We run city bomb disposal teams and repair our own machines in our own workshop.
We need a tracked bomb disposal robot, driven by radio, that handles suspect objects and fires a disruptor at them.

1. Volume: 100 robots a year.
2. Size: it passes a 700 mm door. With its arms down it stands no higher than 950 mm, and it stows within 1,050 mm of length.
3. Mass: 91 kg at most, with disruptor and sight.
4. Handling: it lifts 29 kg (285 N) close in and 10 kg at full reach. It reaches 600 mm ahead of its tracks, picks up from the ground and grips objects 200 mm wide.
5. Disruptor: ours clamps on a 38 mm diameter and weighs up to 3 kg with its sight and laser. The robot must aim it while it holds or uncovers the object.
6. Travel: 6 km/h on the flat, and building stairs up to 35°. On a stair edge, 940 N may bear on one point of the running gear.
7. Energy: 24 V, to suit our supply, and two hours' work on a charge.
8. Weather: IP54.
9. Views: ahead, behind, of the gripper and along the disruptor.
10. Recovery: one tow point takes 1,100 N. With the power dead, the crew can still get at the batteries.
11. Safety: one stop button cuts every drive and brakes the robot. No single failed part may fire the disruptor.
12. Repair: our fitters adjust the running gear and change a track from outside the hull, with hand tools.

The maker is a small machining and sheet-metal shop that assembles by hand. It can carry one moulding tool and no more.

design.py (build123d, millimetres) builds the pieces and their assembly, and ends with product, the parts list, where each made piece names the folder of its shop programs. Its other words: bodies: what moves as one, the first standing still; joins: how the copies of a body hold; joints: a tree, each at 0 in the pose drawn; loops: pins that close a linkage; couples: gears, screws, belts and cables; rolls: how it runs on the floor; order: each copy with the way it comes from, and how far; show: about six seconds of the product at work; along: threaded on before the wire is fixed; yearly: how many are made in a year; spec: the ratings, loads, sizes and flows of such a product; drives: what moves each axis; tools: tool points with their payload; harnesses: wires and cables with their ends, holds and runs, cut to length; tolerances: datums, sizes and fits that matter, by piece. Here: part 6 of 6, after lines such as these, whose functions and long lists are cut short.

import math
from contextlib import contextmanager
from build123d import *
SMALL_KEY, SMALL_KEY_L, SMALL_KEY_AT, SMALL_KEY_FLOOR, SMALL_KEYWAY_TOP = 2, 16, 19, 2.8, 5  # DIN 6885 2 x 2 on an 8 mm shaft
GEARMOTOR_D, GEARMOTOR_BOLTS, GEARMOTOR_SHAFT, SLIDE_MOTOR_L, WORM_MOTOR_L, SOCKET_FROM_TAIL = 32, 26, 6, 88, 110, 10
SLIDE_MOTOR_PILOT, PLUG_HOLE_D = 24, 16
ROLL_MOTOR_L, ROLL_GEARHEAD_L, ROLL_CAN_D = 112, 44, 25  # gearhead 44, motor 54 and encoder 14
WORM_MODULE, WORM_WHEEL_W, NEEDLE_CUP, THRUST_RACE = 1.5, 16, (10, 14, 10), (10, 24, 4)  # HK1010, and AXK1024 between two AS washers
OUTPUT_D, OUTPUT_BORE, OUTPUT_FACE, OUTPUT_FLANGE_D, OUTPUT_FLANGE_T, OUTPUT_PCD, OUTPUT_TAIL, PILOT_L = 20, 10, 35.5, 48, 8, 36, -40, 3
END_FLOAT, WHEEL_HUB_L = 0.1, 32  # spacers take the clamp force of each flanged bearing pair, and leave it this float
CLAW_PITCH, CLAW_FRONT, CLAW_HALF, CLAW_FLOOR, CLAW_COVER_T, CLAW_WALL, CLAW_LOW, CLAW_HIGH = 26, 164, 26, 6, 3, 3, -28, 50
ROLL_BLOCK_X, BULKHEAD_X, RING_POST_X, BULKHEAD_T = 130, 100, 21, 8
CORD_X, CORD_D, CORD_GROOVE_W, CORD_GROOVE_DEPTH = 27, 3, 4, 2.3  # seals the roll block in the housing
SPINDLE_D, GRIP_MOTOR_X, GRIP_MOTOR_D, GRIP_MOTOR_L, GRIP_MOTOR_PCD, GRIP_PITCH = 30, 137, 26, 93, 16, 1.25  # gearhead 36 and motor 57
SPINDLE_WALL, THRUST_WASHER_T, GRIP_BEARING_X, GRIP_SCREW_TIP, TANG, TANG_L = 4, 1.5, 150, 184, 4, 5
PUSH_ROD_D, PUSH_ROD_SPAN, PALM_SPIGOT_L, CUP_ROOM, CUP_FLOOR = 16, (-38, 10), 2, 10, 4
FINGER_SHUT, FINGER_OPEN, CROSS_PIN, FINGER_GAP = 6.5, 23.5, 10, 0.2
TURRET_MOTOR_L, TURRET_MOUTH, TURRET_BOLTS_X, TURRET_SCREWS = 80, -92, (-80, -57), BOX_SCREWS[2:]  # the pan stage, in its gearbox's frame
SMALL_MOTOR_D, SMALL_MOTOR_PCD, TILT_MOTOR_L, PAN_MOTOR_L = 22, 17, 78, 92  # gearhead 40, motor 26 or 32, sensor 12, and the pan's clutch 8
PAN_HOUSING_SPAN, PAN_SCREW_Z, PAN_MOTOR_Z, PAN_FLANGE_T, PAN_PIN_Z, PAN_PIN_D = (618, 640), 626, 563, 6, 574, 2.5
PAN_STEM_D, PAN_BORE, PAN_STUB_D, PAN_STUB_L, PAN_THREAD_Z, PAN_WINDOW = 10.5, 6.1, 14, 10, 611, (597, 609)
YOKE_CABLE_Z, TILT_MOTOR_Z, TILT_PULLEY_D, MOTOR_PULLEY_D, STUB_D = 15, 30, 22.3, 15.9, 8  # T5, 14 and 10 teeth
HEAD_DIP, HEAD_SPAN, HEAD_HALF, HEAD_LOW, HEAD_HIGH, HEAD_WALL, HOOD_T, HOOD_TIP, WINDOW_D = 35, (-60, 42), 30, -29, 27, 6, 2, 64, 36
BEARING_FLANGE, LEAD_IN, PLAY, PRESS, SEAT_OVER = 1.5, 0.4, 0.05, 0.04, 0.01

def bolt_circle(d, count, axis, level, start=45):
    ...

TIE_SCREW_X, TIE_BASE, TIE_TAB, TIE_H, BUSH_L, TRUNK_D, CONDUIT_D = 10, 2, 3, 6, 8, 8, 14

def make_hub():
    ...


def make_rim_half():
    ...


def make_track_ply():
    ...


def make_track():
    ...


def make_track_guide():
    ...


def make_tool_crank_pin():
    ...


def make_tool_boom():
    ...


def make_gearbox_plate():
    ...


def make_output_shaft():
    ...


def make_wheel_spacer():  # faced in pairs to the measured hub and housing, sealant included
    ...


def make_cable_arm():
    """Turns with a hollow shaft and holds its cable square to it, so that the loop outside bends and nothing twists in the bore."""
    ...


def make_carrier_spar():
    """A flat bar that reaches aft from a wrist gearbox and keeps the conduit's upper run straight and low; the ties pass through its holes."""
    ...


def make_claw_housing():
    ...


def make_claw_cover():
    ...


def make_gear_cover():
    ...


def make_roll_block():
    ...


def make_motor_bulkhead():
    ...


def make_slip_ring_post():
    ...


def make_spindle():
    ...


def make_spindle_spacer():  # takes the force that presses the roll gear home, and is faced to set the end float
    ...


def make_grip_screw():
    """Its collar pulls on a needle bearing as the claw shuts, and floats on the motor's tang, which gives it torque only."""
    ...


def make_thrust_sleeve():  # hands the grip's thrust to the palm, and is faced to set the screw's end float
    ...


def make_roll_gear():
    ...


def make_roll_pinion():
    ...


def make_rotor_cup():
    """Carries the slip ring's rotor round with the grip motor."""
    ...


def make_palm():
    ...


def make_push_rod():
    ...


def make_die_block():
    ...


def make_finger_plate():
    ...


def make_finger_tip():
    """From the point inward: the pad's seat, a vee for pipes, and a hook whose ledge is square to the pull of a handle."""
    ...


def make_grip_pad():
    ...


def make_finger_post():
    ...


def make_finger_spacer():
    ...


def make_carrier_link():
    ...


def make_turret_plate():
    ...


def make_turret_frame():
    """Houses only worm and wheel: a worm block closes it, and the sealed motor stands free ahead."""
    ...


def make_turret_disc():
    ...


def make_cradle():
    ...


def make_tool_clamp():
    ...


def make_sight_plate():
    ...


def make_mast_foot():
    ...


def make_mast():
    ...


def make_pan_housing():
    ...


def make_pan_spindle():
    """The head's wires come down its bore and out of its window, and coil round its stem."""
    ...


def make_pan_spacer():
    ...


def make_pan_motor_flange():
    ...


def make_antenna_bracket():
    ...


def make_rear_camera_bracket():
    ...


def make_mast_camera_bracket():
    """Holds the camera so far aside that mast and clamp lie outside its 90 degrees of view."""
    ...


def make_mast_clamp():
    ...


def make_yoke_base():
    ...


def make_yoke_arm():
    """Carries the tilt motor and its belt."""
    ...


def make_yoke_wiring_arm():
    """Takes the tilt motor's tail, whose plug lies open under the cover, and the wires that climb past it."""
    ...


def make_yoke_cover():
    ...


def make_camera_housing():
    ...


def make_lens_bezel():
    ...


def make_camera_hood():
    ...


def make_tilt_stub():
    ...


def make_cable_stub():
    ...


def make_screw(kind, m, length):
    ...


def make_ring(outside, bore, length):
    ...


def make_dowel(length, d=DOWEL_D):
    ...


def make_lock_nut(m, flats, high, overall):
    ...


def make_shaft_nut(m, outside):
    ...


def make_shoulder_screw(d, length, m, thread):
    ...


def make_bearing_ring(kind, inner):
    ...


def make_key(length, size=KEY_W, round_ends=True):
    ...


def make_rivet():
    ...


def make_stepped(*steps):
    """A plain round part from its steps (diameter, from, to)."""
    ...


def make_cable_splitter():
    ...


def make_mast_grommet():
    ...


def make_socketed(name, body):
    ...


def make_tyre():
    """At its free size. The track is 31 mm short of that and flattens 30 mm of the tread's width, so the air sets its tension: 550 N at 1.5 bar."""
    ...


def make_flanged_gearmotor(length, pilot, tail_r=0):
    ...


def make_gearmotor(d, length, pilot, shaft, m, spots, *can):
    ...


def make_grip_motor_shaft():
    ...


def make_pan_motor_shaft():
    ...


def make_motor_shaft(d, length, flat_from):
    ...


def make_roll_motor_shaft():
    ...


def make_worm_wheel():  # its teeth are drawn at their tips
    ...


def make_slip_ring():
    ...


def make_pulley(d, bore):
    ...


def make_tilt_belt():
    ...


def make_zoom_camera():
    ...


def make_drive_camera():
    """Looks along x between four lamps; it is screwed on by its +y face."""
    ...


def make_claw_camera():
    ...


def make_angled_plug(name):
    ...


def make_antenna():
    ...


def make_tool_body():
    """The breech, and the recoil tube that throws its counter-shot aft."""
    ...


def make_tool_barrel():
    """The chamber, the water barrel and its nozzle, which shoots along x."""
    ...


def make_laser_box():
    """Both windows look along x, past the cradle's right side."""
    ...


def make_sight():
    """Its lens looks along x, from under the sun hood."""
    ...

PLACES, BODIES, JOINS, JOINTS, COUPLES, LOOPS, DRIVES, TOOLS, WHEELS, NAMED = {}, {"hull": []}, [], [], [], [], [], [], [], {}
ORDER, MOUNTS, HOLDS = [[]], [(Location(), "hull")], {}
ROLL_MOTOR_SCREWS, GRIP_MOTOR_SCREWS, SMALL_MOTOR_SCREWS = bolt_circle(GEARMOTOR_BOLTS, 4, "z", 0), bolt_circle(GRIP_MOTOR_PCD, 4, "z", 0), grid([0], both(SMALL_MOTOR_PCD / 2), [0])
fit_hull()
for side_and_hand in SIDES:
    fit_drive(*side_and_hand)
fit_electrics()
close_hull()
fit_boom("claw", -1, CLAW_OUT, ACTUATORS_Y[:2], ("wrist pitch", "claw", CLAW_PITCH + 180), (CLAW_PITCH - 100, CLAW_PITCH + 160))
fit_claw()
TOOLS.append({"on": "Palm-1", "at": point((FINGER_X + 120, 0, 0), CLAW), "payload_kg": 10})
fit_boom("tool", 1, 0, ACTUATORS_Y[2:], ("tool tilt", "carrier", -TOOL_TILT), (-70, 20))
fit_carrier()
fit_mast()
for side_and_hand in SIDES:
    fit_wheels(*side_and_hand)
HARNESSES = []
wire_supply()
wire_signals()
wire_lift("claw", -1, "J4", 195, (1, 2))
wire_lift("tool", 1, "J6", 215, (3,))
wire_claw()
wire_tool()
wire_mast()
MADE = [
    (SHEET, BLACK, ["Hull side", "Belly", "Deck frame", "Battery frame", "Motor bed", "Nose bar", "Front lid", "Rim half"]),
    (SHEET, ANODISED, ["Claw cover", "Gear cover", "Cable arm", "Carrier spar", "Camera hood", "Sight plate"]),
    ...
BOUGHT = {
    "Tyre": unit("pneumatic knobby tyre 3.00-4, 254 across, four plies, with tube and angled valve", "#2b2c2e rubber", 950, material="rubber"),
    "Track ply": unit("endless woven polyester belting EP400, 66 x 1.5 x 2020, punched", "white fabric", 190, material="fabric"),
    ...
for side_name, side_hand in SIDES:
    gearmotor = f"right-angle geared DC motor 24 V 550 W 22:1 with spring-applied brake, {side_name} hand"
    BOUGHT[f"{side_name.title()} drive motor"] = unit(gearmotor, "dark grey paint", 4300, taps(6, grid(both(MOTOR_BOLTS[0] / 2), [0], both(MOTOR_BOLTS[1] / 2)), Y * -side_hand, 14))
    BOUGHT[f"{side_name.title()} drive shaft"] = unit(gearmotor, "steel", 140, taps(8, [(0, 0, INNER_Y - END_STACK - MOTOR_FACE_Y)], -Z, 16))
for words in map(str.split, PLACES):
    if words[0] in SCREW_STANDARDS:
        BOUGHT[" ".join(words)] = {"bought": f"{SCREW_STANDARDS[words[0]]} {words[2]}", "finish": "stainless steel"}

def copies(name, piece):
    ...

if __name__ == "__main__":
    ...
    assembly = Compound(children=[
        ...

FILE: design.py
        *copies("Gearbox plate", make_gearbox_plate()),  # Gearbox plate
        *copies("Bearing F6804 outer", make_bearing_ring("F6804", False)),  # Bearing F6804 outer
        *copies("Bearing F6804 inner", make_bearing_ring("F6804", True)),  # Bearing F6804 inner
        *copies("Output shaft", make_output_shaft()),  # Output shaft
        *copies("Dowel 5x14", make_dowel(14)),  # Dowel 5x14
        *copies("Dowel 5x18", make_dowel(18)),  # Dowel 5x18
        *copies("Key 6x6x32", make_key(WHEEL_HUB_L)),  # Key 6x6x32
        *copies("Worm wheel", make_worm_wheel()),  # Worm wheel
        *copies("Wheel spacer", make_wheel_spacer()),  # Wheel spacer
        *copies("Cable arm", make_cable_arm()),  # Cable arm
        *copies("Carrier spar", make_carrier_spar()),  # Carrier spar
        *copies("Cable splitter", make_cable_splitter()),  # Cable splitter
        *copies("Shaft nut M20", make_shaft_nut(20, 32)),  # Shaft nut M20
        *copies("Blanking plug", make_stepped((PLUG_HOLE_D + 0.5, -5, 0), (PLUG_HOLE_D + 3, 0, 1.5))),  # Blanking plug
        *copies("Cable bush 10", make_ring(OUTPUT_BORE + 0.4, 7, BUSH_L)),  # Cable bush 10
        *copies("Claw housing", make_claw_housing()),  # Claw housing
        *copies("Roll block", make_roll_block()),  # Roll block
        *copies("Seal cord", make_stepped((CORD_D, 0, 2 * CLAW_HALF))),  # Seal cord
        *copies("Bearing F6806 outer", make_bearing_ring("F6806", False)),  # Bearing F6806 outer
        *copies("Bearing F6806 inner", make_bearing_ring("F6806", True)),  # Bearing F6806 inner
        *copies("Spindle", make_spindle()),  # Spindle
        *copies("Spindle spacer", make_spindle_spacer()),  # Spindle spacer
        *copies("Roll gear", make_roll_gear()),  # Roll gear
        *copies("Grip motor", make_gearmotor(GRIP_MOTOR_D, GRIP_MOTOR_L, 10.9, 8, 3, GRIP_MOTOR_SCREWS)),  # Grip motor
        *copies("Grip motor shaft", make_grip_motor_shaft()),  # Grip motor shaft
        *copies("Grip screw", make_grip_screw()),  # Grip screw
        *copies("Thrust washer", make_ring(THRUST_RACE[1] - 2 * PLAY, 12, THRUST_WASHER_T)),  # Thrust washer
        *copies("Thrust sleeve", make_thrust_sleeve()),  # Thrust sleeve
        *copies("Cap screw M3x8", make_screw("Cap", 3, 8)),  # Cap screw M3x8
        *copies("Motor bulkhead", make_motor_bulkhead()),  # Motor bulkhead
        *copies("Roll motor", make_socketed("Roll motor", make_gearmotor(GEARMOTOR_D, ROLL_GEARHEAD_L, 16, 8, 3, ROLL_MOTOR_SCREWS, (ROLL_CAN_D, -ROLL_MOTOR_L, 0)))),  # Roll motor
        *copies("Roll motor shaft", make_roll_motor_shaft()),  # Roll motor shaft
        *copies("Key 2x2x16", make_key(SMALL_KEY_L, SMALL_KEY)),  # Key 2x2x16
        *copies("Roll pinion", make_roll_pinion()),  # Roll pinion
        *copies("Set screw M3x4", make_screw("Set", 3, 4)),  # Set screw M3x4
        *copies("Rotor cup", make_rotor_cup()),  # Rotor cup
        *copies("Slip ring post", make_slip_ring_post()),  # Slip ring post
        *copies("Slip ring", make_slip_ring()),  # Slip ring
        *copies("Slip ring rotor", make_stepped((8, 0.1, GRIP_MOTOR_X - GRIP_MOTOR_L - CUP_ROOM - RING_POST_X))),  # Slip ring rotor
        *copies("Claw camera", make_socketed("Claw camera", make_claw_camera())),  # Claw camera
        *copies("Button screw M3x6", make_screw("Button", 3, 6)),  # Button screw M3x6
        *copies("Push rod", make_push_rod()),  # Push rod
        *copies("Palm", make_palm()),  # Palm
        *copies("Button screw M4x10", make_screw("Button", 4, 10)),  # Button screw M4x10
        *copies("Cross pin", make_shoulder_screw(CROSS_PIN, 40, 8, 13)),  # Cross pin
        *copies("Die block", make_die_block()),  # Die block
        *copies("Washer M8", make_ring(16, 8.4, 1.6)),  # Washer M8
        *copies("Finger spacer", make_finger_spacer()),  # Finger spacer
        *copies("Finger tip", make_finger_tip()),  # Finger tip
        *copies("Grip pad", make_grip_pad()),  # Grip pad
        *copies("Finger post", make_finger_post()),  # Finger post
        *copies("Finger plate", make_finger_plate()),  # Finger plate
        *copies("Shoulder screw 8x35", make_shoulder_screw(8, 35, 6, 9)),  # Shoulder screw 8x35
        *copies("Firing plug", make_angled_plug("Firing plug")),  # Firing plug
        *copies("Lift plug", make_angled_plug("Lift plug")),  # Lift plug
        *copies("Trunk plug", make_angled_plug("Trunk plug")),  # Trunk plug
        *copies("Claw cover", make_claw_cover()),  # Claw cover
        *copies("Gear cover", make_gear_cover()),  # Gear cover
        *copies("Tool boom", make_tool_boom()),  # Tool boom
        *copies("Tool crank pin", make_tool_crank_pin()),  # Tool crank pin
        *copies("Carrier link", make_carrier_link()),  # Carrier link
        *copies("Cap screw M5x40", make_screw("Cap", 5, 40)),  # Cap screw M5x40
        *copies("Turret plate", make_turret_plate()),  # Turret plate
        *copies("Turret frame", make_turret_frame()),  # Turret frame
        *copies("Turret motor", make_socketed("Turret motor", make_flanged_gearmotor(TURRET_MOTOR_L, NEEDLE_CUP[1], 3))),  # Turret motor
        *copies("Turret motor shaft", make_motor_shaft(GEARMOTOR_SHAFT, 20, 2)),  # Turret motor shaft
        *copies("Cap screw M8x20", make_screw("Cap", 8, 20)),  # Cap screw M8x20
        *copies("Turret disc", make_turret_disc()),  # Turret disc
        *copies("Cradle", make_cradle()),  # Cradle
        *copies("Cap screw M5x50", make_screw("Cap", 5, 50)),  # Cap screw M5x50
        *copies("Aiming laser", make_socketed("Aiming laser", make_laser_box())),  # Aiming laser
        *copies("Disruptor barrel", make_socketed("Disruptor barrel", make_tool_barrel())),  # Disruptor barrel
        *copies("Disruptor body", make_tool_body()),  # Disruptor body
        *copies("Tool clamp", make_tool_clamp()),  # Tool clamp
        *copies("Sight plate", make_sight_plate()),  # Sight plate
        *copies("Sighting camera", make_socketed("Sighting camera", make_sight())),  # Sighting camera
        *copies("Cap screw M6x40", make_screw("Cap", 6, 40)),  # Cap screw M6x40
        *copies("Mast foot", make_mast_foot()),  # Mast foot
        *copies("Mast", make_mast()),  # Mast
        *copies("Mast grommet", make_mast_grommet()),  # Mast grommet
        *copies("Pan housing", make_pan_housing()),  # Pan housing
        *copies("Pan spacer", make_pan_spacer()),  # Pan spacer
        *copies("Bearing 6801 outer", make_bearing_ring("6801", False)),  # Bearing 6801 outer
        *copies("Bearing 6801 inner", make_bearing_ring("6801", True)),  # Bearing 6801 inner
        *copies("Pan spindle", make_pan_spindle()),  # Pan spindle
        *copies("Pan motor flange", make_pan_motor_flange()),  # Pan motor flange
        *copies("Pan motor", make_gearmotor(SMALL_MOTOR_D, PAN_MOTOR_L, 10.9, GEARMOTOR_SHAFT, 2, bolt_circle(SMALL_MOTOR_PCD, 4, "z", 0))),  # Pan motor
        *copies("Pan motor shaft", make_pan_motor_shaft()),  # Pan motor shaft
        *copies("Cap screw M2x10", make_screw("Cap", 2, 10)),  # Cap screw M2x10
        *copies("Dowel 2.5x10", make_dowel(10, PAN_PIN_D)),  # Dowel 2.5x10
        *copies("Cable bush 6", make_ring(PAN_BORE + 0.3, 4, BUSH_L)),  # Cable bush 6
        *copies("Rear camera bracket", make_rear_camera_bracket()),  # Rear camera bracket
        *copies("Drive camera", make_socketed("Drive camera", make_drive_camera())),  # Drive camera
        *copies("Antenna bracket", make_antenna_bracket()),  # Antenna bracket
        *copies("Cap screw M4x30", make_screw("Cap", 4, 30)),  # Cap screw M4x30
        *copies("Mast camera bracket", make_mast_camera_bracket()),  # Mast camera bracket
        *copies("Mast clamp", make_mast_clamp()),  # Mast clamp
        *copies("Button screw M4x16", make_screw("Button", 4, 16)),  # Button screw M4x16
        *copies("Antenna", make_antenna()),  # Antenna
        *copies("Cap screw M6x45", make_screw("Cap", 6, 45)),  # Cap screw M6x45
        *copies("Yoke base", make_yoke_base()),  # Yoke base
        *copies("Camera housing", make_camera_housing()),  # Camera housing

        *copies("Tilt stub", make_tilt_stub()),  # Tilt stub
        *copies("Cable stub", make_cable_stub()),  # Cable stub
        *copies("Cable sleeve", make_ring(5.5, 3.5, 13)),  # Cable sleeve
        *copies("Camera window", make_stepped((WINDOW_D, 0, 2))),  # Camera window
        *copies("Lens bezel", make_lens_bezel()),  # Lens bezel
        *copies("Button screw M3x20", make_screw("Button", 3, 20)),  # Button screw M3x20
        *copies("Zoom camera", make_socketed("Zoom camera", make_zoom_camera())),  # Zoom camera
        *copies("Countersunk screw M3x8", make_screw("Countersunk", 3, 8)),  # Countersunk screw M3x8
        *copies("Yoke arm", make_yoke_arm()),  # Yoke arm
        *copies("Yoke wiring arm", make_yoke_wiring_arm()),  # Yoke wiring arm
        *copies("Bearing 688 outer", make_bearing_ring("688", False)),  # Bearing 688 outer
        *copies("Bearing 688 inner", make_bearing_ring("688", True)),  # Bearing 688 inner
        *copies("Tilt motor", make_socketed("Tilt motor", make_gearmotor(SMALL_MOTOR_D, TILT_MOTOR_L, 10.9, 4, 2, SMALL_MOTOR_SCREWS))),  # Tilt motor
        *copies("Tilt motor shaft", make_motor_shaft(4, 14, 4)),  # Tilt motor shaft
        *copies("Cap screw M3x16", make_screw("Cap", 3, 16)),  # Cap screw M3x16
        *copies("Motor pulley", make_pulley(MOTOR_PULLEY_D, 4)),  # Motor pulley
        *copies("Tilt pulley", make_pulley(TILT_PULLEY_D, STUB_D)),  # Tilt pulley
        *copies("Tilt belt", make_tilt_belt()),  # Tilt belt
        *copies("Set screw M4x12", make_screw("Set", 4, 12)),  # Set screw M4x12
        *copies("Yoke cover", make_yoke_cover()),  # Yoke cover
        *copies("Button screw M3x25", make_screw("Button", 3, 25)),  # Button screw M3x25
        *copies("Button screw M3x10", make_screw("Button", 3, 10)),  # Button screw M3x10
        *copies("Camera hood", make_camera_hood()),  # Camera hood
        *copies("Button screw M3x8", make_screw("Button", 3, 8)),  # Button screw M3x8
        *copies("Track", make_track()),  # Track
        *copies("Track ply", make_track_ply()),  # Track ply
        *copies("Track guide", make_track_guide()),  # Track guide
        *copies("Rivet", make_rivet()),  # Rivet
        *copies("Hub", make_hub()),  # Hub
        *copies("Rim half", make_rim_half()),  # Rim half
        *copies("Tyre", make_tyre()),  # Tyre
        *copies("Hexagon screw M8x16", make_screw("Hexagon", 8, 16)),  # Hexagon screw M8x16
        *copies("Washer M16", make_ring(30, 17, 3)),  # Washer M16
        *copies("Lock nut M16", make_lock_nut(16, 24, 14.8, 19.6)),  # Lock nut M16
    ])

product = {
    "name": "Tracked bomb disposal robot",
    "yearly": 100,
    "pieces": {**{name: {"folder": name.lower().replace(" ", "_"), "material": material, "finish": finish} for material, finish, names in MADE for name in names}, **BOUGHT},
    "bodies": BODIES,
    "joins": JOINS,
    "joints": JOINTS,
    "loops": LOOPS,
    "couples": COUPLES,
    "drives": DRIVES,
    "tools": TOOLS,
    "rolls": {"along": [1, 0, 0], "wheels": WHEELS, "driven_by": "right middle wheel"},  # it rolls on its tracks, and steers by driving the sides apart
    "harnesses": HARNESSES,
    "tolerances": {"together": [["Output shaft", "Claw housing"], ["Output shaft", "Carrier link"], ["Output shaft", "Turret disc"], ["Output shaft", "Cradle"], ["Turret disc", "Cradle"]]},  # screwed up on the bench, reamed through the flange, and kept as a set
    "order": ORDER[0],
    "show": [
        {"move": {"right drive": 200, "left drive": 200, "camera tilt": 25, "camera pan": -35, "claw shoulder": 14, "grip": 6.5}, "seconds": 1.5},
        {"move": {"claw telescope": 200, "wrist pitch": -35, "claw roll": 90, "camera pan": 0, "camera tilt": 10}, "seconds": 1.5},
        {"move": {"grip": -1}, "seconds": 0.6},
        {"move": {"claw shoulder": 48, "wrist pitch": -50, "claw roll": 180, "camera tilt": 60}, "seconds": 1.5},
        {"move": {"tool shoulder": 16, "tool telescope": 220, "tool tilt": -30, "tool pan": -25, "camera tilt": 30, "camera pan": 15}, "seconds": 1.8},
    ],
    "spec": {"grams": 91000, "size": [None, 610, 820], "volts": 24, "ip": 54, "run_hours": 2,
             "loads": [{"on": "Palm-1", "newtons": 285, "way": [0, 0, -1]}, {"on": "Skid-1", "newtons": 940, "way": [0, 0, 1]}, {"on": "Tow eye-1", "newtons": 1100, "way": [-1, 0, 0]}]},
}
